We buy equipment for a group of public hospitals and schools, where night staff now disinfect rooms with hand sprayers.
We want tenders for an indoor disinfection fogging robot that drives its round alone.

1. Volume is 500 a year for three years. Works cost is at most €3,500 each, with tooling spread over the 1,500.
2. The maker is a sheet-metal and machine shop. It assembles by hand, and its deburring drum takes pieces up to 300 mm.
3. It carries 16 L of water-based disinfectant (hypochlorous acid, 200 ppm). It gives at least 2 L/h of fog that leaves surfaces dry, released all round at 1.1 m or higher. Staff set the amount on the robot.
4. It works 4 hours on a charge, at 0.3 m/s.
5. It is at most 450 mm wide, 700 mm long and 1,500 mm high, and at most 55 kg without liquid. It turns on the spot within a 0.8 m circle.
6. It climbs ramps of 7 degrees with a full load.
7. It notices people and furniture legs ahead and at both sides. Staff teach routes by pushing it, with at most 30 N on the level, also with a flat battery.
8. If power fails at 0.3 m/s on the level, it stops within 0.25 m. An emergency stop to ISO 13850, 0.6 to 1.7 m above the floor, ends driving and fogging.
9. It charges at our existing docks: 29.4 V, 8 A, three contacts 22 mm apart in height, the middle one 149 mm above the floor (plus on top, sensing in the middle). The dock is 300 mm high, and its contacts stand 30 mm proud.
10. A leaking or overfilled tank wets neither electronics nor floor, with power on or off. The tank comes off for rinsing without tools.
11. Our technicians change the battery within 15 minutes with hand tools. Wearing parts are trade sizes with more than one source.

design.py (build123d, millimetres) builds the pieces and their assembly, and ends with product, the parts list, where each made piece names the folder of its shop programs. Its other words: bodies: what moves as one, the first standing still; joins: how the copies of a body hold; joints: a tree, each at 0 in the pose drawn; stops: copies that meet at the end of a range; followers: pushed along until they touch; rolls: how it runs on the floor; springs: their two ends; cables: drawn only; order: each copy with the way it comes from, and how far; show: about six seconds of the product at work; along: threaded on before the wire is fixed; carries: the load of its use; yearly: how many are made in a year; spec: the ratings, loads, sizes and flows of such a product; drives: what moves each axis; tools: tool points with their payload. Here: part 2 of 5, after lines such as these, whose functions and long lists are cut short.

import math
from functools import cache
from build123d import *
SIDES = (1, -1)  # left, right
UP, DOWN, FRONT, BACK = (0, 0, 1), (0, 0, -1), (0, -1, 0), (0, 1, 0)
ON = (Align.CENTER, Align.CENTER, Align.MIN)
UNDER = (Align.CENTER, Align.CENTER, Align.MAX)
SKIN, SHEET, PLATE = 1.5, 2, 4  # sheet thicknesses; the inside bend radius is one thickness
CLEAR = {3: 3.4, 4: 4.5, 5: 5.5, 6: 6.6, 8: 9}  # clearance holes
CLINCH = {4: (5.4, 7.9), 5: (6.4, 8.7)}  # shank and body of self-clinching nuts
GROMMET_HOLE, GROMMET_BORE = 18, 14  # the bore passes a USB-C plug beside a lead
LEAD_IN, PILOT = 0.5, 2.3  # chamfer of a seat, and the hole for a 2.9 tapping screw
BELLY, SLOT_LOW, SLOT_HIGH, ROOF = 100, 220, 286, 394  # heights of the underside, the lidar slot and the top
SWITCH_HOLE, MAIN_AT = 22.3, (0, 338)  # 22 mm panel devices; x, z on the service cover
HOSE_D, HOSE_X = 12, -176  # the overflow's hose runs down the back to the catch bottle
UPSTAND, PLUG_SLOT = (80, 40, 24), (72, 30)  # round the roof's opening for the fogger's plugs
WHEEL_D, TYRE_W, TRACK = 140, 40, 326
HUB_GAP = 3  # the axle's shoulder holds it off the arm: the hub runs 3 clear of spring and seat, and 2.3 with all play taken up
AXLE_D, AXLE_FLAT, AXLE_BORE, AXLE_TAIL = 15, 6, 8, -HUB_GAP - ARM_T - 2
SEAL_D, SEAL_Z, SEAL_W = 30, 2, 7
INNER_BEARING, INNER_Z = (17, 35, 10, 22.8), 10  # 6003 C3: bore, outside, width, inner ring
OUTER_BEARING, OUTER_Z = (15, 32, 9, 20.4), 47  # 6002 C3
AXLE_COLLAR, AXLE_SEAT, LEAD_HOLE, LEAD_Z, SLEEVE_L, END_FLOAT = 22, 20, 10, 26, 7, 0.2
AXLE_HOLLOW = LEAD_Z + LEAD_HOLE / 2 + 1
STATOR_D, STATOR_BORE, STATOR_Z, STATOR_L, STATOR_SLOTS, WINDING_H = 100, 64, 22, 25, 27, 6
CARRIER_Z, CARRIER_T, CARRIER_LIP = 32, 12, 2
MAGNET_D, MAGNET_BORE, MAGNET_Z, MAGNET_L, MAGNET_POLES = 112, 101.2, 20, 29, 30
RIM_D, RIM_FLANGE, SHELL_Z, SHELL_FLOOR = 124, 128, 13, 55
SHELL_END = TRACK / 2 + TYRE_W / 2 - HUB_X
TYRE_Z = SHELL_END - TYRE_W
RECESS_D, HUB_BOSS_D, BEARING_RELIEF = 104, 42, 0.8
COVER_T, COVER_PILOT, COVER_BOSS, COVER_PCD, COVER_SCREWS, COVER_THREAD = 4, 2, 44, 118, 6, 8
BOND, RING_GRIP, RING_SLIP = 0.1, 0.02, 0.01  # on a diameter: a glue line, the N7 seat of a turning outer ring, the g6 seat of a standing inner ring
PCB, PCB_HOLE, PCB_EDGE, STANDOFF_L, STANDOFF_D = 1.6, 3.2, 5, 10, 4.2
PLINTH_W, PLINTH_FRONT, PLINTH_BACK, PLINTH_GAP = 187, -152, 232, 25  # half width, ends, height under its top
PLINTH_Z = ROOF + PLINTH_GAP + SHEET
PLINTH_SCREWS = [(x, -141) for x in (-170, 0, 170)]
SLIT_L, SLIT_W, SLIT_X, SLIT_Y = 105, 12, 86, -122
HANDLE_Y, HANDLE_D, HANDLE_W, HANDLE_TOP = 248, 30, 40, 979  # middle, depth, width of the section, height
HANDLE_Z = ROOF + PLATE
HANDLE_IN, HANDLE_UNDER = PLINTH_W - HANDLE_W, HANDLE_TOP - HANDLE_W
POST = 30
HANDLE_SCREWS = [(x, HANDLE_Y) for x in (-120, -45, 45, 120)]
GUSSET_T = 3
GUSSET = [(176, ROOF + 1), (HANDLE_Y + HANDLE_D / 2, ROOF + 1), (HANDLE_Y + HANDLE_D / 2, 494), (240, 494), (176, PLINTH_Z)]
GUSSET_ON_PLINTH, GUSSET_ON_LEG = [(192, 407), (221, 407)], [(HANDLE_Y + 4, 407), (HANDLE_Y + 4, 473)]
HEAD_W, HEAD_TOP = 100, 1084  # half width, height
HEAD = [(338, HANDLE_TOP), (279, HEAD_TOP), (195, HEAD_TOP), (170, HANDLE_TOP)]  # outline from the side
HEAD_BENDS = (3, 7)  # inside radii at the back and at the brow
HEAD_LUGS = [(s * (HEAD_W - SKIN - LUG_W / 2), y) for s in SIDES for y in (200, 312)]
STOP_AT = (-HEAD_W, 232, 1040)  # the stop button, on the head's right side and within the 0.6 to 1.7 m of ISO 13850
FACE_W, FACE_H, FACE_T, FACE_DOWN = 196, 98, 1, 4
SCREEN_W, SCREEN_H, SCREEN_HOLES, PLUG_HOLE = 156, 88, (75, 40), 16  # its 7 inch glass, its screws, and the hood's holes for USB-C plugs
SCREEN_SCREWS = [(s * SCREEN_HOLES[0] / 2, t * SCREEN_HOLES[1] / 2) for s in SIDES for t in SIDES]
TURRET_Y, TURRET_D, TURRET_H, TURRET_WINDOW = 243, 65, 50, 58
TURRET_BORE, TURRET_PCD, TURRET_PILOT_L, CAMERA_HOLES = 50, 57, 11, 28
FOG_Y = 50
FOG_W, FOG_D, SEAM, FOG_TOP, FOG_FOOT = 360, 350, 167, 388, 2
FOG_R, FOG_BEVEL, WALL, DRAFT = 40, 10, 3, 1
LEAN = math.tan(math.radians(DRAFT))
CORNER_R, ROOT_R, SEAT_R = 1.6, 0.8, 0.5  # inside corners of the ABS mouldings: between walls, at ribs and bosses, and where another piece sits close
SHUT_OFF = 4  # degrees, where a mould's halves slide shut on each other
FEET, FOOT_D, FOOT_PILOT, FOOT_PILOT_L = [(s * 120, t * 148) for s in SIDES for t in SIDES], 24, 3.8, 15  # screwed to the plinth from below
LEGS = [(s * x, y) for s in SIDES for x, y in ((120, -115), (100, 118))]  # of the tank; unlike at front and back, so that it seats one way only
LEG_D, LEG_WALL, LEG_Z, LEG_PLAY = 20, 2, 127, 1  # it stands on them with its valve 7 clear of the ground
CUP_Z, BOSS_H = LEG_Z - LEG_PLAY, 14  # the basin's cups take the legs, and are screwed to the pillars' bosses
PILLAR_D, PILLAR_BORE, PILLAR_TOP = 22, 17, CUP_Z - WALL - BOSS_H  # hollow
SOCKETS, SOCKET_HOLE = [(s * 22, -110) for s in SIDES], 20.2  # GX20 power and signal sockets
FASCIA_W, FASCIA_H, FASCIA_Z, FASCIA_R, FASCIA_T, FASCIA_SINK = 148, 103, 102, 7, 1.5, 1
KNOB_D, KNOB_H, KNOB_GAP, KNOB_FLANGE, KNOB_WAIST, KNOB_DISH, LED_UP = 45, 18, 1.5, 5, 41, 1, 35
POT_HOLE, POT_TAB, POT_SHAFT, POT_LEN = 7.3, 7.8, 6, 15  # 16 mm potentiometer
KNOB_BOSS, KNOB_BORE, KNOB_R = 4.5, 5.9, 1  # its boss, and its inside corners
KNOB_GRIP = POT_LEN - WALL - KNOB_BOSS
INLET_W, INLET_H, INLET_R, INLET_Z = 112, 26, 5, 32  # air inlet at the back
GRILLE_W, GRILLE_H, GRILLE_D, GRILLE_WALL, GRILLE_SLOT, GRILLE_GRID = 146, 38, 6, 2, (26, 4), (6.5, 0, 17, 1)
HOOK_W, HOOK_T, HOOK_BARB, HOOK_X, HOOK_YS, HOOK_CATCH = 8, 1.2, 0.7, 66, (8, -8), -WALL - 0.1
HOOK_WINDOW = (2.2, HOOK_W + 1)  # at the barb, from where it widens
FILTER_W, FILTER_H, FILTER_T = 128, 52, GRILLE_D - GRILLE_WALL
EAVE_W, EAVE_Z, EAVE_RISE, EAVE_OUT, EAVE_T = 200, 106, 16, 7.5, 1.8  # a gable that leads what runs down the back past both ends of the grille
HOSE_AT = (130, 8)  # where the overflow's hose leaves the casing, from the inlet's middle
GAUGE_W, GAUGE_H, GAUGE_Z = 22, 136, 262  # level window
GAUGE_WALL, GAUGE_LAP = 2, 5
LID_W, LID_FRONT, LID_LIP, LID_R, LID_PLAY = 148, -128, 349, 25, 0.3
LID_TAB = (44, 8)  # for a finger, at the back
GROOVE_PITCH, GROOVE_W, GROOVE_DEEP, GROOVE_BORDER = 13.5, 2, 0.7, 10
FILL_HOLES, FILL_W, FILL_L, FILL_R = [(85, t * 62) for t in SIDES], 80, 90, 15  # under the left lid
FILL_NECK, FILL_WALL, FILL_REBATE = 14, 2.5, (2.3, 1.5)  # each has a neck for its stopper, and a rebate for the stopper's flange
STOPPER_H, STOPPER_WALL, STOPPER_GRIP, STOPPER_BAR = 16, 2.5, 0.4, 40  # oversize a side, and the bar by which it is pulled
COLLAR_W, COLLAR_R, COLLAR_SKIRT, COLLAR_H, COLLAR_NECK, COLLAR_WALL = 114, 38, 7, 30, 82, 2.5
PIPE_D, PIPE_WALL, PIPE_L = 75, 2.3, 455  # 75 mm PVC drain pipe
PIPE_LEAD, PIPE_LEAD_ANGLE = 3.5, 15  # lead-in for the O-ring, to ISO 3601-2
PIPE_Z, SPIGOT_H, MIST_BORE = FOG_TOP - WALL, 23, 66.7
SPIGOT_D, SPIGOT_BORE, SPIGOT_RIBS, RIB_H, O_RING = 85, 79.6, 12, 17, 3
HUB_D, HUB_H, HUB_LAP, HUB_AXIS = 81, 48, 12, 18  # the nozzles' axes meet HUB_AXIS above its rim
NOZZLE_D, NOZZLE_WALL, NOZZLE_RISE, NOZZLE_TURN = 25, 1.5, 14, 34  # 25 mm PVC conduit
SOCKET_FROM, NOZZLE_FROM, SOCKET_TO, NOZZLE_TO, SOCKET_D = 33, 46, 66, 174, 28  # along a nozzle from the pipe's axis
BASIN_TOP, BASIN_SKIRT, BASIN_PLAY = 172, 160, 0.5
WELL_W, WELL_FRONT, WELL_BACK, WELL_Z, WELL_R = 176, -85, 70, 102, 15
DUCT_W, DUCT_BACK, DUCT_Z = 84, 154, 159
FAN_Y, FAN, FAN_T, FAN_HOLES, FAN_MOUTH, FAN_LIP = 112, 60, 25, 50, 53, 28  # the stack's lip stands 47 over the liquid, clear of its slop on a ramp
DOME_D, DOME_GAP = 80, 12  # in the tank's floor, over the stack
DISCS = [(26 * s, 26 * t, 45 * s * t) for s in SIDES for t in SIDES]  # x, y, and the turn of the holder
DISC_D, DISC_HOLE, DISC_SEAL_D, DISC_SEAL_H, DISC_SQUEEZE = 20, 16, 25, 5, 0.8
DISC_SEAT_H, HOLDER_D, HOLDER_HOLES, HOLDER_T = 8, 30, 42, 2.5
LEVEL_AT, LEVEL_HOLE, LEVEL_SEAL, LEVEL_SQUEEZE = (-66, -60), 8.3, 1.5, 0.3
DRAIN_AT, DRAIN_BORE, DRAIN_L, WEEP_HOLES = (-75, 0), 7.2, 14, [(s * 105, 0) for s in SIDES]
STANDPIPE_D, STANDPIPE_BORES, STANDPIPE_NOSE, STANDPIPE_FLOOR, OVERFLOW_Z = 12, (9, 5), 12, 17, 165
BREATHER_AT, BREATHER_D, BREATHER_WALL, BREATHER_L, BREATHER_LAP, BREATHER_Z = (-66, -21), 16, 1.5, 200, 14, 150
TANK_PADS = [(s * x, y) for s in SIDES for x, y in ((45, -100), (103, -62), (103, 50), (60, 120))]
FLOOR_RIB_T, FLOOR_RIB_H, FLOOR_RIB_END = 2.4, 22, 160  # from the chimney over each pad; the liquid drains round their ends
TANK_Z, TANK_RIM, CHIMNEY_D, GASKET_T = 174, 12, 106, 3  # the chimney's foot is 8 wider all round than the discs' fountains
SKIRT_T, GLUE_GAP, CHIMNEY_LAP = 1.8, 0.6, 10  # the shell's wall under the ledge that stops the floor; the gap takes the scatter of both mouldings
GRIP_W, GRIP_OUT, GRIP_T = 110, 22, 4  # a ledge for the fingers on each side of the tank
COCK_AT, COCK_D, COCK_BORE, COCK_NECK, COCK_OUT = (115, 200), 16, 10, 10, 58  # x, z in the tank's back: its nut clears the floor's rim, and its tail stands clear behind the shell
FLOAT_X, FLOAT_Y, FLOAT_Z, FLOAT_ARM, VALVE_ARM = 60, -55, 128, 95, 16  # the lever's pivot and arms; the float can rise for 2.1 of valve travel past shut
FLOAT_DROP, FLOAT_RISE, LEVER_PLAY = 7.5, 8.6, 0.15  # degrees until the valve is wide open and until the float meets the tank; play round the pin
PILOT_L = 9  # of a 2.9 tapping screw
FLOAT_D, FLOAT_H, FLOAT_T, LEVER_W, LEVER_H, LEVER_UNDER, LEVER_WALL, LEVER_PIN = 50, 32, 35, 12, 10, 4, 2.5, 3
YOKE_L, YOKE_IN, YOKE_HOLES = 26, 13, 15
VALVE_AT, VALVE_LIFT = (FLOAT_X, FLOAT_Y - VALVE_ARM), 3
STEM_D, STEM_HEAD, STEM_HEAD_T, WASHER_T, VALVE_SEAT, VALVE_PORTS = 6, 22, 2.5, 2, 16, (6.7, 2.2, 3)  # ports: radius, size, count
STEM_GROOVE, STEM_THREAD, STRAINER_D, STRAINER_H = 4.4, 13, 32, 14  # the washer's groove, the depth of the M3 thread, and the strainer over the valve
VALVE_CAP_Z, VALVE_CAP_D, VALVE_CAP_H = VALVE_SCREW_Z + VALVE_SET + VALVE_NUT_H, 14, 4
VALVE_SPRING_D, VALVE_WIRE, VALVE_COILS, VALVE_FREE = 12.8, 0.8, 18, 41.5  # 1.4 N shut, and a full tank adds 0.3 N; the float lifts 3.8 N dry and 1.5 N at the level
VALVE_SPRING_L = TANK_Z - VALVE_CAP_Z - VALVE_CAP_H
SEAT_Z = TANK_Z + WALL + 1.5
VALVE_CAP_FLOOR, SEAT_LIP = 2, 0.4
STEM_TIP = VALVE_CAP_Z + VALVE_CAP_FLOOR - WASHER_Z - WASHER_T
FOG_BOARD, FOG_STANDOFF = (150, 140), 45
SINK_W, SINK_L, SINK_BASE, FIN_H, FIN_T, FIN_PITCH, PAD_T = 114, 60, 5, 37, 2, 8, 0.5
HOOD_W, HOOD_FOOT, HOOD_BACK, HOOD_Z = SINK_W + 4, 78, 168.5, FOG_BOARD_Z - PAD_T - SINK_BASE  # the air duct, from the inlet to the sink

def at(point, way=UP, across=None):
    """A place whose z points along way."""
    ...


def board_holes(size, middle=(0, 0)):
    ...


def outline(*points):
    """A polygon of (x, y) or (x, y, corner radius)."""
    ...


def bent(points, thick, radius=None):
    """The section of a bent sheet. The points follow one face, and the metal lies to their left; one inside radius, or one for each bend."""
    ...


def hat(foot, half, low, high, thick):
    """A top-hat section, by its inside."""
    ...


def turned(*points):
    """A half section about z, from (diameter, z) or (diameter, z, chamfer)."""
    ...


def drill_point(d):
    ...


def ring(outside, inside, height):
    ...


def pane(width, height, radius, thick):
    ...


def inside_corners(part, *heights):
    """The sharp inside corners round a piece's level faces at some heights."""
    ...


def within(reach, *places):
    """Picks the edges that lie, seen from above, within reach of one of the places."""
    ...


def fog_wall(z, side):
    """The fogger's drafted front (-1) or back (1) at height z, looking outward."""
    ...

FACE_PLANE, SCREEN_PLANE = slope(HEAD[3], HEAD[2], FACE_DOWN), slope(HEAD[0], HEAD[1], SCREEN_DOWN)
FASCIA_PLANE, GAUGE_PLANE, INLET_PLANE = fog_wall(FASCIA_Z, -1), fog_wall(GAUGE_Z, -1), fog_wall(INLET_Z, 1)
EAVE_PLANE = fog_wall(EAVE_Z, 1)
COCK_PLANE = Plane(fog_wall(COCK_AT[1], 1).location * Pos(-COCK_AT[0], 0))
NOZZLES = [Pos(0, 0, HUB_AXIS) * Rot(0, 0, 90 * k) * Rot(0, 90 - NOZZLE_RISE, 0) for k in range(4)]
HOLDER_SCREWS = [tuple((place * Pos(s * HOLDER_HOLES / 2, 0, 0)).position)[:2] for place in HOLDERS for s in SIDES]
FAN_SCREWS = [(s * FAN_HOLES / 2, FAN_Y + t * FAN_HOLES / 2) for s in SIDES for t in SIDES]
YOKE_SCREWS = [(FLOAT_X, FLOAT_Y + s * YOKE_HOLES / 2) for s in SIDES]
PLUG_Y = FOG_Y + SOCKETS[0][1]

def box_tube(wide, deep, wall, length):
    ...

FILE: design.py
# ---------------------------------------------------------------- hub motor

def make_axle():
    """Fixed and hollow: the leads go in at its tail and come out beside the stator. The carrier's seat is knurled; both bearings slide on by hand."""
    inner, seat, collar, end = INNER_BEARING[0] - RING_SLIP, AXLE_SEAT + 0.04, INNER_Z + INNER_BEARING[2], OUTER_Z + OUTER_BEARING[2]
    outer, shoulder = OUTER_BEARING[0] - RING_SLIP, OUTER_Z - END_FLOAT
    with BuildPart() as axle:
        revolve(turned((AXLE_BORE, AXLE_TAIL), (AXLE_D, AXLE_TAIL, 1), (AXLE_D, -HUB_GAP), (inner, -HUB_GAP, 0.5), (inner, collar), (AXLE_COLLAR, collar),
                       (AXLE_COLLAR, CARRIER_Z), (seat, CARRIER_Z), (seat, shoulder, 0.5), (outer, shoulder), (outer, end, 0.8),
                       (0, end), (0, AXLE_HOLLOW + drill_point(AXLE_BORE)), (AXLE_BORE, AXLE_HOLLOW)), Axis.Z)
        with Locations((0, -AXLE_FLAT, -HUB_GAP)):
            Box(AXLE_D, AXLE_D, -AXLE_TAIL, align=(Align.CENTER, Align.MAX, Align.MAX), mode=Mode.SUBTRACT)
        with Locations(at((0, 0, LEAD_Z), FRONT)):
            Cylinder(LEAD_HOLE / 2, AXLE_COLLAR, align=ON, mode=Mode.SUBTRACT)
        with Locations(at((0, 0, LEAD_Z), BACK)):
            Cone(LEAD_HOLE / 2, 0, drill_point(LEAD_HOLE), align=ON, mode=Mode.SUBTRACT)
    return axle.part


def make_stator_carrier():
    seat, end, web = STATOR_BORE - BOND, STATOR_Z + STATOR_L, CARRIER_Z + CARRIER_T
    with BuildPart() as carrier:
        revolve(turned((AXLE_SEAT, CARRIER_Z, 0.5), (seat, CARRIER_Z, 0.5), (seat, end), (STATOR_BORE + 4, end), (STATOR_BORE + 4, end + CARRIER_LIP),
                       (HUB_BOSS_D + 12, end + CARRIER_LIP), (HUB_BOSS_D + 12, web), (AXLE_SEAT, web)), Axis.Z)
    return carrier.part


COVER_HOLES = [(COVER_PCD / 2 * math.cos(a), COVER_PCD / 2 * math.sin(a)) for a in (math.tau * k / COVER_SCREWS for k in range(COVER_SCREWS))]


def make_wheel_shell():
    """The rotor: the magnet ring inside, the tyre outside, and the outer bearing in its floor."""
    seat, bore, bottom = MAGNET_D + BOND, OUTER_BEARING[1] - RING_GRIP, OUTER_Z + OUTER_BEARING[2]
    with BuildPart() as shell:
        revolve(turned((seat, SHELL_Z, 0.5), (RIM_FLANGE, SHELL_Z), (RIM_FLANGE, TYRE_Z), (RIM_D, TYRE_Z), (RIM_D, SHELL_END, 1), (0, SHELL_END),
                       (0, bottom + BEARING_RELIEF), (bore - 4, bottom + BEARING_RELIEF), (bore - 4, bottom), (bore, bottom), (bore, OUTER_Z, 0.5), (HUB_BOSS_D, OUTER_Z),
                       (HUB_BOSS_D, SHELL_FLOOR), (RECESS_D, SHELL_FLOOR), (RECESS_D, MAGNET_Z + MAGNET_L), (seat, MAGNET_Z + MAGNET_L)), Axis.Z)
        with Locations(*[(x, y, SHELL_Z) for x, y in COVER_HOLES]):
            Cylinder(3 / 2, COVER_THREAD, align=ON, mode=Mode.SUBTRACT)
            Cylinder(2.5 / 2, COVER_THREAD + 2, align=ON, mode=Mode.SUBTRACT)
    return shell.part


def make_wheel_cover():
    pilot, bore, face, top = MAGNET_D + BOND - 0.04, INNER_BEARING[1] - RING_GRIP, SHELL_Z - COVER_T, INNER_Z + INNER_BEARING[2]
    with BuildPart() as cover:
        revolve(turned((SEAL_D, SEAL_Z, 0.5), (HUB_BOSS_D, SEAL_Z, 1), (HUB_BOSS_D, face), (RIM_FLANGE, face, 0.5), (RIM_FLANGE, SHELL_Z), (pilot, SHELL_Z),
                       (pilot, SHELL_Z + COVER_PILOT, 0.5), (COVER_BOSS, SHELL_Z + COVER_PILOT), (COVER_BOSS, top, 0.5), (bore, top, 0.5), (bore, INNER_Z),
                       (SEAL_D - 3, INNER_Z), (SEAL_D - 3, SEAL_Z + SEAL_W), (SEAL_D, SEAL_Z + SEAL_W)), Axis.Z)
        with Locations(*COVER_HOLES):
            Hole(CLEAR[3] / 2)
    return cover.part


def make_tyre():
    with BuildPart() as tyre:
        bore, tread = (RIM_D + BOND) / 2, WHEEL_D / 2
        revolve(Plane.XZ * outline((bore, TYRE_Z), (tread, TYRE_Z, 5), (tread, SHELL_END, 5), (bore, SHELL_END)), Axis.Z)
    return tyre.part


def make_stator_stack():
    with BuildPart() as stack:
        add(ring(STATOR_D, STATOR_BORE, STATOR_L))
        with PolarLocations(STATOR_D / 2, STATOR_SLOTS):
            Box(5, 2.5, STATOR_L, align=ON, mode=Mode.SUBTRACT)  # slot mouths between the teeth
    return stack.part


def make_stator_windings():
    with BuildPart() as windings:
        with BuildSketch(Plane.XY.offset(-WINDING_H), Plane.XY.offset(STATOR_L)):
            with PolarLocations(STATOR_D / 2 - 8, STATOR_SLOTS, start_angle=180 / STATOR_SLOTS):
                Rectangle(11, 7)
            Circle(STATOR_D / 2 - 12.5)
            Circle(STATOR_D / 2 - 14.5, mode=Mode.SUBTRACT)
        extrude(amount=WINDING_H)
    return windings.part


def make_magnet_ring():
    with BuildPart() as rotor:
        add(ring(MAGNET_D, MAGNET_BORE, MAGNET_L))
        with PolarLocations(MAGNET_BORE / 2, MAGNET_POLES):
            Box(5, 1, MAGNET_L, align=ON, mode=Mode.SUBTRACT)  # between the magnets
    return rotor.part


def make_encoder_ring():
    return ring(COVER_BOSS + 10, COVER_BOSS + BOND, 5)


def make_encoder_reader():
    """Reads the ring's face across 1 mm; its board also takes the Hall sensors' leads."""
    with BuildPart() as reader:
        with Locations((0, 22, 0)):
            Box(24, 12, PCB, align=UNDER)
        with Locations((0, 24.5, 0)):
            Box(12, 7, 11, align=UNDER)
    return reader.part


def bearing_rings(bore, outside, width, inner):
    with BuildPart() as outer:
        shield = outside - 0.3 * (outside - bore)
        revolve(turned((inner + 0.4, 0.3), (shield, 0.3), (shield, 0), (outside, 0), (outside, width), (shield, width), (shield, width - 0.3),
                       (inner + 0.4, width - 0.3)), Axis.Z)
    return ring(inner, bore, width), outer.part


def make_shaft_seal():
    with BuildPart() as seal:
        shaft = INNER_BEARING[0]
        revolve(turned((SEAL_D, 0, 0.5), (SEAL_D, SEAL_W, 0.5), (26.5, SEAL_W), (26.5, 2), (21, 2), (22, 6.5), (20, 6.5), (shaft, 5), (20, 2), (20, 0)), Axis.Z)
    return seal.part


# ---------------------------------------------------------------- plinth, handle and head

def make_plinth():
    """An upturned tray that lifts off with the fogger. Its four corners keep their bend reliefs."""
    zone, low = 2 * SHEET, PLINTH_Z - ROOF
    middle, length = (PLINTH_FRONT + PLINTH_BACK) / 2, PLINTH_BACK - PLINTH_FRONT
    with BuildPart() as plinth:
        across = bent([(PLINTH_W, ROOF), (PLINTH_W, PLINTH_Z), (-PLINTH_W, PLINTH_Z), (-PLINTH_W, ROOF)], SHEET)
        along = bent([(PLINTH_BACK, ROOF), (PLINTH_BACK, PLINTH_Z), (PLINTH_FRONT, PLINTH_Z), (PLINTH_FRONT, ROOF)], SHEET)
        extrude(Plane.XZ.offset(-middle) * across, amount=length / 2 - zone, both=True)
        extrude(Plane.YZ * along, amount=PLINTH_W - zone, both=True)
        with BuildSketch(Plane.XY.offset(ROOF)):  # ears that close the corners
            with Locations((0, middle)):
                with GridLocations(2 * PLINTH_W - SHEET, 0, 2, 1):
                    Rectangle(SHEET, length)
                with GridLocations(0, length - SHEET, 1, 2):
                    Rectangle(2 * (PLINTH_W - SHEET - 0.5), SHEET)
        extrude(amount=low - zone)
        with BuildSketch(Plane.XY.offset(PLINTH_Z)):
            with Locations(*PLINTH_SCREWS):
                Circle(CLEAR[4] / 2)
            with Locations(*[(s * SLIT_X, SLIT_Y) for s in SIDES]):
                RectangleRounded(SLIT_L, SLIT_W, 2)
            with Locations(*[(x, FOG_Y + y) for x, y in FEET]):
                Circle(CLEAR[5] / 2)
            with Locations((0, PLUG_Y)):  # for the plugs
                SlotOverall(*PLUG_SLOT)
        extrude(amount=-SHEET, mode=Mode.SUBTRACT)
        with BuildSketch(Plane.YZ):
            with Locations(*GUSSET_ON_PLINTH):
                Circle(CLINCH[5][0] / 2)
        extrude(amount=PLINTH_W, both=True, mode=Mode.SUBTRACT)
    return plinth.part


def make_side_plate():
    with BuildPart() as plate:
        with BuildSketch():
            add(outline(*[(y, z, 4) for y, z in GUSSET]))
            with Locations(*GUSSET_ON_PLINTH, *GUSSET_ON_LEG):
                Circle(CLEAR[5] / 2, mode=Mode.SUBTRACT)
        extrude(amount=GUSSET_T)
    return plate.part


def make_handle_face():
    """The hoop's front or back."""
    with BuildPart() as face:
        extrude(outline((-PLINTH_W, HANDLE_Z), (-HANDLE_IN, HANDLE_Z), (-HANDLE_IN, HANDLE_UNDER, SKIN), (HANDLE_IN, HANDLE_UNDER, SKIN), (HANDLE_IN, HANDLE_Z),
                        (PLINTH_W, HANDLE_Z), (PLINTH_W, HANDLE_TOP, HANDLE_W), (-PLINTH_W, HANDLE_TOP, HANDLE_W)), amount=SKIN / 2, both=True)
    return face.part


def make_outer_band():
    with BuildPart() as band:
        section = bent([(PLINTH_W, HANDLE_Z), (PLINTH_W, HANDLE_TOP), (-PLINTH_W, HANDLE_TOP), (-PLINTH_W, HANDLE_Z)], SKIN, HANDLE_W - SKIN)
        extrude(Plane.XZ * section, amount=HANDLE_D / 2 - SKIN, both=True)
        with BuildSketch(Plane.YZ):
            with Locations(*[(y - HANDLE_Y, z) for y, z in GUSSET_ON_LEG]):
                Circle(CLINCH[5][0] / 2)
        extrude(amount=PLINTH_W, both=True, mode=Mode.SUBTRACT)
        with Locations((0, 0, HANDLE_TOP)):  # for the head's cables
            Hole(GROMMET_HOLE / 2, SKIN)
    return band.part


def make_inner_band():
    with BuildPart() as band:
        section = bent([(POST / 2 - SKIN, HANDLE_UNDER), (HANDLE_IN, HANDLE_UNDER), (HANDLE_IN, HANDLE_Z)], SKIN)
        extrude(Plane.XZ * section, amount=HANDLE_D / 2 - SKIN, both=True)
    return band.part


def make_post():
    return box_tube(POST, POST, SKIN, HANDLE_UNDER - HANDLE_Z)


def make_handle_foot():
    """A bar under both legs and the post, bedded on sealant."""
    with BuildPart() as foot:
        add(pane(2 * PLINTH_W, HANDLE_D, 1, PLATE))
        with Locations(*[(x, 0) for x, _ in HANDLE_SCREWS], *[(s * (PLINTH_W - HANDLE_W / 2), 0) for s in SIDES]):  # screws, and a vent under each leg
            Hole(CLEAR[5] / 2)
        Hole(GROMMET_HOLE / 2)
    return foot.part


TURRET_SCREWS = [(TURRET_PCD / 2 * math.cos(a), TURRET_PCD / 2 * math.sin(a)) for a in (math.radians(90 + 120 * k) for k in range(3))]


def make_head_hood():
    with BuildPart() as hood:
        extrude(Plane.YZ * bent(HEAD, SKIN, HEAD_BENDS), amount=HEAD_W - SKIN, both=True)
        with BuildSketch(SCREEN_PLANE):
            Circle(PLUG_HOLE / 2)
            with Locations(*SCREEN_SCREWS):
                Circle(CLEAR[3] / 2)
        extrude(amount=-SKIN, mode=Mode.SUBTRACT)
        with BuildSketch(Plane((0, TURRET_Y, HEAD_TOP))):
            Circle(PLUG_HOLE / 2)
            with Locations(*TURRET_SCREWS, *[(s * CAMERA_HOLES / 2, 0) for s in SIDES]):
                Circle(CLEAR[3] / 2)
        extrude(amount=-SKIN, mode=Mode.SUBTRACT)
    return hood.part


def make_head_side():
    with BuildPart() as side:
        extrude(outline(*[(y, z, r) for (y, z), r in zip(HEAD, (0.5, *[r + SKIN for r in HEAD_BENDS], 0.5))]), amount=SKIN / 2, both=True)
    return side.part


def make_button_side():
    """The head's right side, with the stop button's hole."""
    with BuildPart() as side:
        add(make_head_side())
        with Locations(STOP_AT[1:]):
            Hole(SWITCH_HOLE / 2)
    return side.part


def make_head_floor():
    front, back = HEAD[3][0] + 3, HEAD[0][0] - 4
    with BuildPart() as floor:
        with BuildSketch(Plane.XY.offset(HANDLE_TOP)):
            with Locations((0, (front + back) / 2)):
                RectangleRounded(2 * (HEAD_W - SKIN) - 1, back - front, 3)
            for places, d in ((HEAD_LUGS, CLEAR[5]), ([(0, HANDLE_Y)], GROMMET_HOLE)):
                with Locations(*places):
                    Circle(d / 2, mode=Mode.SUBTRACT)
        extrude(amount=SHEET)
    return floor.part


def make_face_panel():
    return pane(FACE_W, FACE_H, 2, FACE_T)


def make_camera_housing():
    with BuildPart() as housing:
        revolve(turned((TURRET_BORE, 0), (TURRET_D, 0), (TURRET_D - 2, TURRET_H, 1), (TURRET_WINDOW + 0.3, TURRET_H), (TURRET_WINDOW + 0.3, TURRET_H - SHEET),
                       (TURRET_BORE, TURRET_H - SHEET)), Axis.Z)
        with Locations(*TURRET_SCREWS):
            Cylinder(PILOT / 2, TURRET_PILOT_L, align=ON, mode=Mode.SUBTRACT)
    return housing.part


def make_camera_window():
    with BuildPart() as window:
        Cylinder(TURRET_WINDOW / 2, SHEET, align=ON)
    return window.part


# ---------------------------------------------------------------- fogger

@cache
def fog_body(end, inset):
    """The casing's (end FOG_FOOT) or the tank's (end FOG_TOP) outer shape, drafted from the seam; with an inset, the room inside it."""
    way = 1 if end > SEAM else -1
    axis = Axis.X if way > 0 else Axis.Y  # the two round edges run along it, and the faces at its ends are bevelled
    with BuildPart() as body:
        with BuildSketch(Plane.XY.offset(SEAM)):
            Rectangle(FOG_W - 2 * inset, FOG_D - 2 * inset)
        extrude(amount=abs(end - SEAM) - inset, dir=(0, 0, way), taper=DRAFT)
        fillet(body.edges().filter_by(axis).group_by(Axis.Z)[-1 if way > 0 else 0], FOG_R - inset)
        ends = body.faces().sort_by(axis)
        chamfer([e for face in (ends[0], ends[-1]) for e in face.edges() if abs(e.center().Z - SEAM) > 1], FOG_BEVEL - 0.6 * inset)
    return body.part


def fog_room(end):
    """The room inside the casing or the tank, rounded along its bevels."""
    axis = Axis.X if end > SEAM else Axis.Y
    with BuildPart() as room:
        add(fog_body(end, WALL))
        bevels = room.faces().filter_by(lambda face: 0.5 < abs(face.normal_at().dot(axis.direction)) < 0.9)
        fillet([edge for edge in bevels.edges() if abs((edge % 0.5).dot(axis.direction)) < 0.5], CORNER_R)
    return room.part


def fog_plan(z, inset):
    """The fogger's outline at a height near the seam."""
    x, y, c = FOG_W / 2 - inset - abs(z - SEAM) * LEAN, FOG_D / 2 - inset - abs(z - SEAM) * LEAN, FOG_BEVEL - 0.6 * inset
    return Plane.XY.offset(z) * outline((x, c - y), (x, y - c), (x - c, y), (c - x, y), (-x, y - c), (-x, c - y), (c - x, -y), (x - c, -y))


def well_plan(grow, duct=False):
    """The basin's well from above; with duct, the fan's shelf as well."""
    x, front, back, r = WELL_W / 2 + grow, WELL_FRONT - grow, WELL_BACK + grow, WELL_R + grow
    neck = [(DUCT_W / 2 + grow, back, 3), (DUCT_W / 2 + grow, DUCT_BACK + grow, 8 + grow)] if duct else []
    left = [(x, front, r), (x, back, r), *neck]
    return outline(*left, *[(-u, v, r) for u, v, r in left[::-1]])


def lid_zone(grow, taper):
    with BuildPart() as zone:
        x, y = LID_W + grow, LID_FRONT - grow
        extrude(Plane.XY.offset(LID_LIP - grow) * outline((-x, y, LID_R + grow), (x, y, LID_R + grow), (x, FOG_D), (-x, FOG_D)), amount=45 + grow, taper=taper)
    return zone.part


def fascia_bed():
    with BuildSketch() as bed:
        RectangleRounded(FASCIA_W + 0.6, FASCIA_H + 0.6, FASCIA_R + 0.3)
    return bed.sketch


def fascia_holes():
    """For the potentiometer's bush and tab, and for the lamp."""
    with BuildSketch() as holes:
        Circle(POT_HOLE / 2)
        with Locations((POT_TAB, 0), (0, LED_UP)):
            Circle(3.1 / 2)
    return holes.sketch


def inlet_holes():
    with BuildSketch() as holes:
        RectangleRounded(INLET_W, INLET_H, INLET_R)
        with Locations(*[(s * (HOOK_X - 1.4), y) for s in SIDES for y in HOOK_YS]):
            Rectangle(3, HOOK_W + 0.6)
        with Locations(HOSE_AT):
            Circle(HOSE_D / 2 + 0.5)
    return holes.sketch


def eave_section():
    ridge = [(-EAVE_W / 2, 0), (0, EAVE_RISE), (EAVE_W / 2, 0)]
    return outline(*ridge, *[(x, y + EAVE_T) for x, y in ridge[::-1]])

def make_casing():
    with BuildPart() as casing:
        add(fog_body(FOG_FOOT, 0))
        add(fog_room(FOG_FOOT), mode=Mode.SUBTRACT)
        with Locations(*[(x, y, FOG_FOOT) for x, y in LEGS]):  # pillars under the basin
            tall = PILLAR_TOP - FOG_FOOT
            Cone(PILLAR_D / 2, PILLAR_D / 2 - tall * LEAN, tall, align=ON)
            Cone(PILLAR_BORE / 2, PILLAR_BORE / 2 - (tall - WALL) * LEAN, tall - WALL, align=ON, mode=Mode.SUBTRACT)
        fillet(inside_corners(casing.part, FOG_FOOT + WALL, PILLAR_TOP - WALL), CORNER_R)
        with Locations(*[(x, y, PILLAR_TOP) for x, y in LEGS]):
            Cone(4.75, 4.5, BOSS_H, align=ON)
            Cone(3.2 / 2, 3.5 / 2, BOSS_H, align=ON, mode=Mode.SUBTRACT)
        with Locations(*[(x, y, FOG_FOOT) for x, y in FEET]):  # bosses for the plinth's screws
            Cone(5.3, 5, FOOT_PILOT_L + WALL, align=ON)
            Cone(FOOT_PILOT / 2 + 0.1, FOOT_PILOT / 2 - 0.1, FOOT_PILOT_L, align=ON, mode=Mode.SUBTRACT)
        with Locations(*[(x, y, FOG_FOOT + WALL) for x, y in board_holes(FOG_BOARD) if y < 0]):  # as high as the air duct's feet
            Cone(5, 4.8, SKIN, align=ON)
        fillet(inside_corners(casing.part, FOG_FOOT + WALL, PILLAR_TOP).filter_by(lambda edge: edge.radius > WALL), ROOT_R)
        with BuildSketch(Plane.XY.offset(FOG_FOOT)):
            for places, d in ((SOCKETS, SOCKET_HOLE), (board_holes(FOG_BOARD), CLEAR[3]), (WEEP_HOLES, 4)):
                with Locations(*places):
                    Circle(d / 2)
        extrude(amount=WALL + SKIN, mode=Mode.SUBTRACT)
        extrude(FASCIA_PLANE * fascia_bed(), amount=FASCIA_SINK, both=True, mode=Mode.SUBTRACT)
        extrude(FASCIA_PLANE * fascia_holes(), amount=-2 * WALL, mode=Mode.SUBTRACT)
        extrude(INLET_PLANE * inlet_holes(), amount=2 * WALL, both=True, mode=Mode.SUBTRACT)
        extrude(EAVE_PLANE.offset(-1) * eave_section(), amount=EAVE_OUT + 1, taper=2 * DRAFT)
    return casing.part


def make_foot():
    """A self-adhesive rubber ring round each of the plinth's screws."""
    return ring(FOOT_D, CLEAR[5], FOG_FOOT)


def make_plug_gasket():
    """Soft, skinned foam round the plugs, squeezed from 3 to 2 between casing and plinth."""
    wide, deep = PLUG_SLOT
    with BuildPart() as gasket:
        with BuildSketch():
            RectangleRounded(wide + 20, deep + 20, 18)
            RectangleRounded(wide + 4, deep + 4, 10, mode=Mode.SUBTRACT)
        extrude(amount=GASKET_T)
    return gasket.part


def make_air_duct():
    """Leads all the air from the inlet through the sink's fins."""
    floor, front = FOG_FOOT + WALL, SINK_L / 2 + 1
    with BuildPart() as duct:
        extrude(Plane.XZ.offset(-front) * hat(HOOD_FOOT, HOOD_W / 2, floor, HOOD_Z, SKIN), amount=HOOD_BACK - front, dir=BACK)
        with Locations((0, HOOD_BACK, floor)):  # clears the casing's bevel
            Box(2 * HOOD_FOOT, 2 * FOG_BEVEL, FOG_BEVEL, align=ON, mode=Mode.SUBTRACT)
        with Locations(*[(x, y, floor) for x, y in board_holes(FOG_BOARD) if y > 0]):
            Hole(CLEAR[3] / 2)
    return duct.part


def duct_plan(grow):
    x, back = DUCT_W / 2 + grow, DUCT_BACK + grow
    return outline((-x, WELL_BACK - 10), (x, WELL_BACK - 10), (x, back, 8 + grow), (-x, back, 8 + grow))


def make_basin():
    """The casing's top, with the atomising well and the fan's shelf sunk in it."""
    inset, under, low = WALL + BASIN_PLAY, WELL_Z - WALL, WELL_Z - WALL - DISC_SEAT_H
    with BuildPart() as basin:
        extrude(fog_plan(BASIN_SKIRT, inset), amount=BASIN_TOP - BASIN_SKIRT, taper=DRAFT)
        extrude(fog_plan(BASIN_SKIRT, inset + WALL), amount=BASIN_TOP - WALL - BASIN_SKIRT, taper=DRAFT, mode=Mode.SUBTRACT)
        for section, z in ((well_plan(WALL), under), (duct_plan(WALL), DUCT_Z - WALL)):
            extrude(Plane.XY.offset(z) * section, amount=BASIN_TOP - 1 - z, taper=-DRAFT)
        for section, z in ((well_plan(0), WELL_Z), (duct_plan(0), DUCT_Z)):
            extrude(Plane.XY.offset(z) * section, amount=BASIN_TOP + 1 - z, taper=-DRAFT, mode=Mode.SUBTRACT)
        cup, deep = LEG_D / 2 + LEG_PLAY, BASIN_TOP - CUP_Z
        with Locations(*[(x, y, CUP_Z - WALL) for x, y in LEGS]):  # cups for the tank's legs, with a screw hole in the bottom and a lead-in
            Cone(cup + 2.5, cup + 2.5 + deep * LEAN, deep + 1, align=ON)
            Cylinder(CLEAR[4] / 2, WALL, align=ON, mode=Mode.SUBTRACT)
        with Locations(*[(x, y, BASIN_TOP) for x, y in LEGS]):
            Cone(cup, cup + deep * LEAN, deep, align=UNDER, mode=Mode.SUBTRACT)
            Cone(cup, cup + WALL, WALL, align=UNDER, mode=Mode.SUBTRACT)
        with Locations(*[(x, y, BASIN_TOP) for x, y in TANK_PADS]):  # the tank's floor lands on these, which sets the gasket and the valve
            Cone(3, 2.8, TANK_Z - BASIN_TOP, align=ON)
        with Locations(*[(x, y, low) for x, y, _ in DISCS]):  # seats of the piezo discs
            Cone(DISC_SEAL_D / 2 + 2.6, DISC_SEAL_D / 2 + 2.8, DISC_SEAT_H, align=ON)
            Cone(DISC_SEAL_D / 2 + 0.7, DISC_SEAL_D / 2 + 0.5, DISC_SEAT_H, align=ON, mode=Mode.SUBTRACT)
            Cylinder(DISC_HOLE / 2, DISC_SEAT_H + WALL, align=ON, mode=Mode.SUBTRACT)
        with Locations(*[(x, y, low) for x, y in HOLDER_SCREWS + YOKE_SCREWS]):
            Cone(3.1, 3.3, DISC_SEAT_H, align=ON)
        with Locations(*[(x, y, low) for x, y in HOLDER_SCREWS]):
            Cylinder(PILOT / 2, DISC_SEAT_H + 1, align=ON, mode=Mode.SUBTRACT)
        with Locations(*[(x, y, WELL_Z) for x, y in YOKE_SCREWS]):
            Cylinder(PILOT / 2, DISC_SEAT_H + 1, align=UNDER, mode=Mode.SUBTRACT)
        with Locations((*DRAIN_AT, under - DRAIN_L)):  # spigot for the overflow's hose; its tapered bore takes the standpipe
            Cone(4.8, 5.1, DRAIN_L, align=ON)
            Cone(DRAIN_BORE / 2 - (DRAIN_L + WALL) * LEAN, DRAIN_BORE / 2, DRAIN_L + WALL, align=ON, mode=Mode.SUBTRACT)
        with Locations((*LEVEL_AT, under)):
            Cylinder(LEVEL_HOLE / 2, WALL, align=ON, mode=Mode.SUBTRACT)
        with Locations((0, FAN_Y, DUCT_Z)):  # a stack keeps the liquid out of the fan
            Cone(FAN_MOUTH / 2 + 2.8, FAN_MOUTH / 2 + 2.3, FAN_LIP, align=ON)
        with Locations((0, FAN_Y, DUCT_Z - WALL)):
            Cone(FAN_MOUTH / 2 + 0.35, FAN_MOUTH / 2, WALL + FAN_LIP, align=ON, mode=Mode.SUBTRACT)
        with Locations(*[(x, y, DUCT_Z) for x, y in FAN_SCREWS]):
            Cone(3.8, 3.6, 8, align=ON)
        with Locations(*[(x, y, DUCT_Z - WALL) for x, y in FAN_SCREWS]):
            Cylinder(2.8 / 2, WALL + 6, align=ON, mode=Mode.SUBTRACT)
    return basin.part


def make_standpipe():
    """The well's overflow, from the well's floor. Its tapered nose is pushed in by hand."""
    wide, narrow = STANDPIPE_BORES
    nose, top, shoulder = DRAIN_BORE + 0.08, OVERFLOW_Z - WELL_Z, 2
    with BuildPart() as pipe:
        revolve(turned((narrow, -STANDPIPE_NOSE), (nose - 2 * STANDPIPE_NOSE * LEAN, -STANDPIPE_NOSE, 0.3), (nose + 2 * shoulder * LEAN, shoulder), (STANDPIPE_D, shoulder),
                       (STANDPIPE_D, top, LEAD_IN), (wide, top), (wide, STANDPIPE_FLOOR), (narrow, STANDPIPE_FLOOR - drill_point(wide - narrow))), Axis.Z)
    return pipe.part


def make_well_gasket():
    """Soft, skinned foam round the well, squeezed from 3 to 2 by the tank."""
    with BuildPart() as gasket:
        extrude(well_plan(8, duct=True), amount=GASKET_T)
        extrude(well_plan(2, duct=True), amount=GASKET_T, mode=Mode.SUBTRACT)
    return gasket.part


def make_disc_holder():
    """Its ring squeezes the disc's seal by a sixth, with about 120 N."""
    with BuildPart() as holder:
        with BuildSketch():
            Ellipse(HOLDER_HOLES / 2 + 5, HOLDER_D / 2)
        extrude(amount=-HOLDER_T)
        tall = DISC_SEAT_H - DISC_SEAL_H + DISC_SQUEEZE
        Cone(DISC_SEAL_D / 2 + 0.1, DISC_SEAL_D / 2, tall, align=ON)
        Cone(DISC_D / 2 - 0.6, DISC_D / 2 - 0.5, tall, align=ON, mode=Mode.SUBTRACT)
        Hole(12 / 2)
        with GridLocations(HOLDER_HOLES, 0, 2, 1):
            Hole(3.2 / 2)
    return holder.part


def make_float_yoke():
    """Carries the lever's pin."""
    half, top = YOKE_IN / 2 + SKIN, FLOAT_Z - WELL_Z + 5
    with BuildPart() as yoke:
        extrude(Plane.XZ * bent([(-half, top), (-half, 0), (half, 0), (half, top)], SKIN), amount=YOKE_L / 2, both=True)
        with GridLocations(0, YOKE_HOLES, 1, 2):
            Cylinder(3.2 / 2, SKIN, align=ON, mode=Mode.SUBTRACT)
        with Locations(at((0, 0, FLOAT_Z - WELL_Z), (1, 0, 0))):
            Cylinder(LEVER_PIN / 2, 2 * half, mode=Mode.SUBTRACT)
    return yoke.part


def make_float_lever():
    """About its pin: an upturned cup at the long end, and the short end under the valve."""
    tail = VALVE_ARM + 7
    with BuildPart() as lever:
        for wall, mode in ((0, Mode.ADD), (LEVER_WALL, Mode.SUBTRACT)):
            reach = FLOAT_ARM - FLOAT_D / 2 + (-1 if wall else 2)
            with BuildSketch(Plane.XY.offset(-LEVER_UNDER)):
                with Locations((0, (reach + wall - tail) / 2)):
                    Rectangle(LEVER_W - 2 * wall, reach + tail - wall)
            extrude(amount=LEVER_H - wall, taper=DRAFT, mode=mode)
            with Locations((0, FLOAT_ARM, -LEVER_UNDER)):
                Cone(FLOAT_D / 2 - wall, FLOAT_D / 2 - wall - FLOAT_H * LEAN, FLOAT_H - wall, align=ON, mode=mode)
        with Locations((0, FLOAT_ARM, FLOAT_H - LEVER_UNDER)):
            Hole(3.2 / 2)
        with Locations(at((0, 0, 0), (1, 0, 0))):
            Cylinder(LEVER_PIN / 2 + LEVER_PLAY, LEVER_W, mode=Mode.SUBTRACT)
    return lever.part


def make_float():
    """A solid plug, screwed in the lever's cup: its weight opens the valve, and the rising liquid takes that weight off."""
    with BuildPart() as plug:
        d = FLOAT_D - 2 * LEVER_WALL - 1.6
        revolve(turned((0, 0), (d, 0), (d, FLOAT_T, LEAD_IN), (PILOT, FLOAT_T), (PILOT, FLOAT_T - PILOT_L), (0, FLOAT_T - PILOT_L - drill_point(PILOT))), Axis.Z)
    return plug.part


def fill_plan(grow):
    with BuildSketch() as plan:
        RectangleRounded(FILL_W + 2 * grow, FILL_L + 2 * grow, FILL_R + grow)
    return plan.sketch


def tank_grip(side):
    """A ledge on the tank's rim, where the mould parts, with a haunch at its root."""
    wall, root, edge = FOG_W / 2, FOG_W / 2 - 1, FOG_W / 2 + GRIP_OUT
    section = [(root, SEAM), (edge + 1, SEAM), (edge + 1, SEAM + GRIP_T), (wall + GRIP_T, SEAM + GRIP_T), (root, SEAM + 2 * GRIP_T + 1)]
    plan = [(root, -GRIP_W / 2), (edge, -GRIP_W / 2, 10), (edge, GRIP_W / 2, 10), (root, GRIP_W / 2)]
    with BuildPart() as grip:
        extrude(Plane.XZ * outline(*[(side * x, z) for x, z in section]), amount=GRIP_W / 2, both=True)
        extrude(Plane.XY.offset(SEAM) * outline(*[(side * x, *rest) for x, *rest in plan]), amount=3 * GRIP_T, taper=DRAFT, mode=Mode.INTERSECT)
    return grip.part


def make_tank_shell():
    """Open below, with a bed for the lids that runs over its back edge, and a grip on each side. The drain cock's hole is drilled."""
    bed = lid_zone(LID_PLAY, -DRAFT / 2) - fog_body(FOG_TOP, WALL)
    room = fog_room(FOG_TOP) - (lid_zone(LID_PLAY + WALL, -DRAFT / 2) - fog_body(FOG_TOP, 2 * WALL))
    with BuildPart() as tank:
        add(fog_body(FOG_TOP, 0))
        add(bed, mode=Mode.SUBTRACT)
        add(room, mode=Mode.SUBTRACT)
        extrude(fog_plan(SEAM, SKIRT_T), amount=TANK_Z + TANK_RIM - SEAM, taper=DRAFT, mode=Mode.SUBTRACT)  # rebate for the floor
        with Locations((0, 0, PIPE_Z - WALL)):  # socket for the chimney
            socket = MIST_BORE / 2 + WALL + GLUE_GAP
            Cone(socket + 2.2, socket + 2.4, CHIMNEY_LAP, align=UNDER)
            Cone(socket + CHIMNEY_LAP * LEAN, socket, CHIMNEY_LAP, align=UNDER, mode=Mode.SUBTRACT)
        with Locations((0, 0, PIPE_Z)):  # push-fit socket for the mist pipe
            Cone(SPIGOT_D / 2, SPIGOT_D / 2 - 0.25, SPIGOT_H, align=ON)
            Cone(SPIGOT_BORE / 2, SPIGOT_BORE / 2 + 0.22, SPIGOT_H, align=ON, mode=Mode.SUBTRACT)
        fillet(inside_corners(tank.part, TANK_Z + TANK_RIM) + inside_corners(tank.part, PIPE_Z).filter_by(within(SPIGOT_D, (0, 0))), SEAT_R)
        with BuildSketch(Plane.XY.offset(PIPE_Z)):  # ribs guide the pipe and carry its O-ring
            with PolarLocations(PIPE_D / 2 + 0.1, SPIGOT_RIBS):
                Rectangle(3.5, 2, align=(Align.MIN, Align.CENTER))
        extrude(amount=RIB_H, taper=0.6 * DRAFT)
        with BuildSketch(Plane.XY.offset(PIPE_Z)):
            Circle(MIST_BORE / 2)
        extrude(amount=-WALL, mode=Mode.SUBTRACT)
        for x, y in FILL_HOLES:
            mouth, (wide, deep) = Plane((x, y, PIPE_Z), (1, 0, 0), DOWN), FILL_REBATE
            extrude(mouth * fill_plan(FILL_WALL), amount=FILL_NECK, taper=DRAFT)
            extrude(mouth * fill_plan(0), amount=FILL_NECK, taper=DRAFT, mode=Mode.SUBTRACT)
            extrude(mouth * fill_plan(wide), amount=deep, taper=DRAFT, mode=Mode.SUBTRACT)
        fillet(inside_corners(tank.part, PIPE_Z - WALL).filter_by(within(SPIGOT_D / 2, (0, 0))), ROOT_R)
        fillet(inside_corners(tank.part, PIPE_Z - WALL), CORNER_R)
        with BuildSketch(GAUGE_PLANE):
            SlotOverall(GAUGE_H, GAUGE_W, rotation=90)
        extrude(amount=2 * WALL, both=True, mode=Mode.SUBTRACT)
        with BuildSketch(COCK_PLANE):
            Circle((COCK_D + 0.3) / 2)
        extrude(amount=2 * WALL, both=True, mode=Mode.SUBTRACT)
        for side in SIDES:
            add(tank_grip(side))
    return tank.part


def make_fill_stopper():
    """A dished silicone plug, pushed into a fill hole's neck until its flange lies in the rebate, under the lid."""
    wide, deep = FILL_REBATE
    top, hollow = Plane((0, 0, 0), (1, 0, 0), DOWN), STOPPER_H - STOPPER_WALL
    with BuildPart() as stopper:
        extrude(top * fill_plan(wide - 0.3), amount=deep)
        extrude(top * fill_plan(STOPPER_GRIP), amount=STOPPER_H, taper=DRAFT)
        chamfer(stopper.edges().group_by(Axis.Z)[0], 1.5)
        extrude(top * fill_plan(STOPPER_GRIP - STOPPER_WALL), amount=hollow, taper=DRAFT, mode=Mode.SUBTRACT)
        with BuildSketch(Plane.XY.offset(-hollow)):
            SlotOverall(STOPPER_BAR, 4)
        extrude(amount=hollow - 1, taper=DRAFT)
    return stopper.part


def make_tank_floor():
    """Bonded into the shell's rebate, with its legs, the fog's chimney, ribs, a dome over the fan's stack, the breather's mouth, and the valve's seat and guide."""
    top, guide, dome = TANK_Z + WALL, VALVE_CAP_Z + VALVE_CAP_H + VALVE_LIFT, DUCT_Z + FAN_LIP + DOME_GAP - TANK_Z
    tip, neck, spigot = PIPE_Z - WALL - GLUE_GAP, PIPE_Z - WALL - CHIMNEY_LAP - 2, MIST_BORE + 2 * CHIMNEY_LAP * LEAN
    with BuildPart() as floor:
        extrude(fog_plan(TANK_Z, SKIRT_T + GLUE_GAP), amount=TANK_RIM, taper=DRAFT)
        extrude(fog_plan(top, SKIRT_T + GLUE_GAP + WALL + 0.3), amount=TANK_RIM, taper=-DRAFT, mode=Mode.SUBTRACT)
        fillet(floor.edges(Select.LAST).filter_by_position(Axis.Z, top, TANK_Z + TANK_RIM - 1), CORNER_R)
        with Locations((0, 0, TANK_Z)):
            Cylinder(CHIMNEY_D / 2 + 1, WALL, align=ON, mode=Mode.SUBTRACT)
        revolve(turned((CHIMNEY_D, TANK_Z), (CHIMNEY_D + 2 * WALL, TANK_Z), (spigot + 2 * WALL, neck), (MIST_BORE + 2 * WALL, tip, 1), (MIST_BORE, tip), (spigot, neck)), Axis.Z)
        with Locations((0, FAN_Y, TANK_Z)):
            Cone(DOME_D / 2 + WALL, DOME_D / 2 + WALL - dome * LEAN, dome + WALL, align=ON)
            Cone(DOME_D / 2, DOME_D / 2 - dome * LEAN, dome, align=ON, mode=Mode.SUBTRACT)
        fillet(inside_corners(floor.part, top, TANK_Z + dome), CORNER_R)
        for x, y in TANK_PADS:
            with BuildSketch(Plane((0, 0, top), (x, y, 0))):
                with Locations((CHIMNEY_D / 2, 0)):
                    Rectangle(FLOOR_RIB_END - CHIMNEY_D / 2, FLOOR_RIB_T, align=(Align.MIN, Align.CENTER))
            extrude(amount=FLOOR_RIB_H, taper=DRAFT)
        bore, socket, drop = BREATHER_D / 2 - BREATHER_WALL, BREATHER_D / 2 + BOND, top - BREATHER_Z
        with Locations((*BREATHER_AT, top)):
            Cone(socket + 2.4, socket + 2.1, BREATHER_LAP, align=ON)
            Cone(bore + 2, bore + 2.4, drop, align=UNDER)
            Cone(bore + 0.3, bore, drop, align=UNDER, mode=Mode.SUBTRACT)
        with Locations(*[(x, y, LEG_Z) for x, y in LEGS]):
            tall = TANK_Z - LEG_Z
            Cone(LEG_D / 2, LEG_D / 2 + 0.6 * tall * LEAN, tall, align=ON)
            Cone(LEG_D / 2 - LEG_WALL, LEG_D / 2 - LEG_WALL - 0.6 * tall * LEAN, tall, align=ON, mode=Mode.SUBTRACT)
        fillet(inside_corners(floor.part, TANK_Z, top), ROOT_R)
        with Locations((*BREATHER_AT, top)):
            Cone(socket, socket + 0.15, BREATHER_LAP, align=ON, mode=Mode.SUBTRACT)
        with Locations((*VALVE_AT, top)):
            Cone(VALVE_SEAT / 2 + 2, VALVE_SEAT / 2 + SEAT_LIP, SEAT_Z - top, align=ON)
            Cylinder(VALVE_SEAT / 2, SEAT_Z - top, align=ON, mode=Mode.SUBTRACT)
            with PolarLocations(VALVE_PORTS[0], VALVE_PORTS[2]):
                Cylinder(VALVE_PORTS[1] / 2, WALL, align=UNDER, mode=Mode.SUBTRACT)
        with Locations((*VALVE_AT, guide)):
            Cone(5.1, 5.4, TANK_Z - guide, align=ON)
            Cone(STEM_D / 2 + 0.15, STEM_D / 2 + 0.45, top - guide, align=ON, mode=Mode.SUBTRACT)
    return floor.part


def make_breather():
    """16 mm PVC conduit, from the tank's floor to 5 under its roof."""
    return ring(BREATHER_D, BREATHER_D - 2 * BREATHER_WALL, BREATHER_L)


def make_valve_stem():
    """From the underside of its head, where the washer sits in a groove and is lifted by its shoulder."""
    tapped, drilled = STEM_TIP + STEM_THREAD, STEM_TIP + STEM_THREAD + 2
    with BuildPart() as stem:
        revolve(turned((0, drilled + drill_point(2.5)), (2.5, drilled), (2.5, tapped), (3, tapped), (3, STEM_TIP), (STEM_D, STEM_TIP, 0.3),
                       (STEM_D, -WASHER_T), (STEM_GROOVE, -WASHER_T), (STEM_GROOVE, 0), (STEM_HEAD, 0), (STEM_HEAD, STEM_HEAD_T, 0.5), (0, STEM_HEAD_T)), Axis.Z)
    return stem.part


def make_valve_cap():
    """Seats the spring, and is clamped by the lock nut of the screw that rides on the lever."""
    with BuildPart() as cap:
        revolve(turned((3.2, 0), (VALVE_CAP_D, 0), (VALVE_CAP_D, VALVE_CAP_H), (STEM_D + 0.2, VALVE_CAP_H), (STEM_D + 0.2, VALVE_CAP_FLOOR), (3.2, VALVE_CAP_FLOOR)), Axis.Z)
    return cap.part


def make_valve_washer():
    """Silicone of 30 Shore A."""
    return ring(STEM_HEAD, STEM_GROOVE - 0.3, WASHER_T)


def make_valve_spring():
    return ring(VALVE_SPRING_D, VALVE_SPRING_D - 2 * VALVE_WIRE, VALVE_SPRING_L)


def make_level_window():
    """Flush in the tank's front, its flange bonded inside."""
    with BuildPart() as window:
        with BuildSketch(Plane.XY.offset(-WALL)):
            SlotOverall(GAUGE_H + 2 * GAUGE_LAP, GAUGE_W + 2 * GAUGE_LAP, rotation=90)
        extrude(amount=-GAUGE_WALL)
        with BuildSketch():
            SlotOverall(GAUGE_H - 0.3, GAUGE_W - 0.3, rotation=90)
        extrude(amount=-WALL)
        with BuildSketch(Plane.XY.offset(-GAUGE_WALL)):
            SlotOverall(GAUGE_H - 0.3 - 2 * GAUGE_WALL, GAUGE_W - 0.3 - 2 * GAUGE_WALL, rotation=90)
        extrude(amount=-WALL, mode=Mode.SUBTRACT)
    return window.part


@cache
def lid_grooves():
    """Slanted lines inside a border, across both lids."""
    w, length = 2 * (LID_W - GROOVE_BORDER), 2 * (-LID_FRONT - GROOVE_BORDER)
    with BuildSketch() as grooves:
        with Locations(Rot(0, 0, 45)):
            with GridLocations(GROOVE_PITCH, 0, 26, 1):
                Rectangle(GROOVE_W, 2 * w)
        RectangleRounded(w - 8, length - 8, LID_R - GROOVE_BORDER - 4, mode=Mode.INTERSECT)
        with BuildSketch(mode=Mode.ADD):
            RectangleRounded(w + GROOVE_W, length + GROOVE_W, LID_R - GROOVE_BORDER + GROOVE_W / 2)
            RectangleRounded(w - GROOVE_W, length - GROOVE_W, LID_R - GROOVE_BORDER - GROOVE_W / 2, mode=Mode.SUBTRACT)
    return Plane.XY.offset(FOG_TOP) * grooves.sketch


def lid(side):
    """One half of the top, which lies in its bed and curls over the tank's back."""
    half = outline((side * LID_PLAY, LID_FRONT), (side * LID_W, LID_FRONT, LID_R), (side * LID_W, FOG_D), (side * LID_PLAY, FOG_D))
    with BuildPart() as cover:
        add(fog_body(FOG_TOP, 0))
        add(fog_body(FOG_TOP, WALL), mode=Mode.SUBTRACT)
        extrude(Plane.XY.offset(LID_LIP) * half, amount=45, taper=DRAFT / 2, mode=Mode.INTERSECT)
        with BuildSketch(Plane((side * LID_W / 2, fog_wall(LID_LIP, 1).origin.Y - 2, LID_LIP))):
            wide, out = LID_TAB
            add(outline((-wide / 2, 0), (wide / 2, 0), (wide / 2, out + 2, 5), (-wide / 2, out + 2, 5)))
        extrude(amount=WALL)
        Hole(SPIGOT_D / 2 + 0.5, 2 * FOG_TOP)
        extrude(lid_grooves(), amount=GROOVE_DEEP, dir=DOWN, mode=Mode.SUBTRACT)
    return cover.part


def make_left_lid():
    return lid(1)


def make_right_lid():
    return lid(-1)


def make_collar():
    """Square at its foot and round at its neck; it lies on the lids, and slides up the pipe to free them."""
    with BuildPart() as collar:
        for wall, mode in ((0, Mode.ADD), (COLLAR_WALL, Mode.SUBTRACT)):
            rows = ((0, COLLAR_W - 2 * wall, COLLAR_R - wall), (COLLAR_SKIRT - 0.3 * wall, COLLAR_W - 0.6 - 2 * wall, COLLAR_R - 0.3 - wall),
                    (COLLAR_H - wall, COLLAR_NECK - wall, COLLAR_NECK / 2 - wall / 2 - 1.5))
            for z, width, radius in rows:
                with BuildSketch(Plane.XY.offset(z)):
                    RectangleRounded(width, width, radius)
            loft(ruled=True, mode=mode)
        Hole(PIPE_D / 2 + 0.25, 2 * COLLAR_H)
    return collar.part


def make_mist_pipe():
    """Its foot is tapered, and the taper's edges are dressed round, so that it slips through the O-ring, with a film of silicone grease."""
    bore, nose = PIPE_D - 2 * PIPE_WALL, PIPE_D - 2 * PIPE_LEAD * math.tan(math.radians(PIPE_LEAD_ANGLE))
    with BuildPart() as pipe:
        revolve(turned((bore, 0), (nose, 0), (PIPE_D, PIPE_LEAD), (PIPE_D, PIPE_L), (bore, PIPE_L)), Axis.Z)
    return pipe.part


def make_nozzle():
    return ring(NOZZLE_D, NOZZLE_D - 2 * NOZZLE_WALL, NOZZLE_TO - NOZZLE_FROM)


def hub_cap():
    """The pipe's socket and the chamber over it."""
    with BuildPart() as cap:
        revolve(turned((PIPE_D + 0.35, 0), (HUB_D, 0), (HUB_D - HUB_H * LEAN * 1.2, HUB_H, 1.5), (0, HUB_H), (0, HUB_H - WALL), (PIPE_D - 2.3, HUB_H - WALL),
                       (PIPE_D - 1.6, HUB_LAP), (PIPE_D + 0.05, HUB_LAP)), Axis.Z)
    return cap.part


def make_nozzle_hub():
    """Its four rising sockets are pieces of their own."""
    with BuildPart() as hub:
        add(hub_cap())
        with Locations(*[place * Pos(0, 0, NOZZLE_FROM) for place in NOZZLES]):
            Cylinder((SOCKET_D + BOND) / 2, NOZZLE_FROM / 2, align=UNDER, mode=Mode.SUBTRACT)
    return hub.part


def make_nozzle_socket():
    """Cemented in the hub; the nozzle stops on its shoulder."""
    bore = NOZZLE_D - 2 * NOZZLE_WALL
    with BuildPart() as socket:
        revolve(turned((bore, SOCKET_FROM), (SOCKET_D, SOCKET_FROM), (SOCKET_D, SOCKET_TO, LEAD_IN), (NOZZLE_D + BOND, SOCKET_TO, 0.3), (NOZZLE_D + BOND, NOZZLE_FROM),
                       (bore, NOZZLE_FROM)), Axis.Z)
    return socket.part


def make_fascia():
    with BuildPart() as fascia:
        add(pane(FASCIA_W, FASCIA_H, FASCIA_R, FASCIA_T))
        Hole(14 / 2)  # round the potentiometer's nut
        with Locations((0, LED_UP)):
            Hole(3.2 / 2)
    return fascia.part


def knob_moulding():
    """A flange, a slimmer grip, and a dished face inside a rim."""
    top, flange, r, grip = KNOB_GAP + KNOB_H, KNOB_GAP + KNOB_FLANGE, KNOB_D / 2, KNOB_WAIST / 2
    face = top - KNOB_DISH
    with BuildPart() as knob:
        revolve(Plane.XZ * outline((r - 2, KNOB_GAP), (r, KNOB_GAP), (r - 0.1, flange, 1), (grip + 0.25, flange, SEAT_R), (grip, top, 1.5), (grip - 3, top), (grip - 4.5, face),
                                   (0, face), (0, face - 2), (grip - 4.5, face - 2), (grip - 2, top - 2, KNOB_R), (grip - 1.75, flange - 2), (r - 2.1, flange - 2, KNOB_R)), Axis.Z)
        with Locations((0, 0, KNOB_BOSS)):
            Cone(4.3, 4.45, face - 1.5 - KNOB_BOSS, align=ON)
        fillet(inside_corners(knob.part, face - 2), ROOT_R)
        with Locations((0, 0, KNOB_BOSS)):
            Cone(2.75, 2.6, face - 2 - KNOB_BOSS, align=ON, mode=Mode.SUBTRACT)
        with Locations((0, grip / 2, face)):  # pointer
            Box(1.2, grip / 2 - 2, 0.5, align=UNDER, mode=Mode.SUBTRACT)
    return knob.part


def make_knob():
    """From the fascia's plane. Its drilled boss is pushed on the knurled, split shaft."""
    with BuildPart() as knob:
        add(knob_moulding())
        with Locations((0, 0, KNOB_BOSS)):
            Cylinder(KNOB_BORE / 2, KNOB_GRIP, align=ON, mode=Mode.SUBTRACT)
    return knob.part


def grille_slots():
    with BuildSketch() as slots:
        with GridLocations(*GRILLE_GRID):
            SlotOverall(*GRILLE_SLOT, rotation=90)
    return slots.sketch


def filter_room():
    with BuildPart() as room:
        with BuildSketch():
            with Locations((0, 8)):
                RectangleRounded(GRILLE_W - 2 * GRILLE_WALL, GRILLE_H - 2 * GRILLE_WALL + 16, 8 - GRILLE_WALL)
        extrude(amount=FILTER_T, taper=SHUT_OFF)
    return room.part


def hook_windows():
    """The mould reaches each barb through one of these."""
    with BuildPart() as windows:
        with BuildSketch(Plane.XY.offset(HOOK_CATCH)):
            with Locations(*[(s * (HOOK_X + HOOK_WINDOW[0] / 2), y) for s in SIDES for y in HOOK_YS]):
                Rectangle(*HOOK_WINDOW)
        extrude(amount=GRILLE_D - HOOK_CATCH, taper=-SHUT_OFF)
    return windows.part
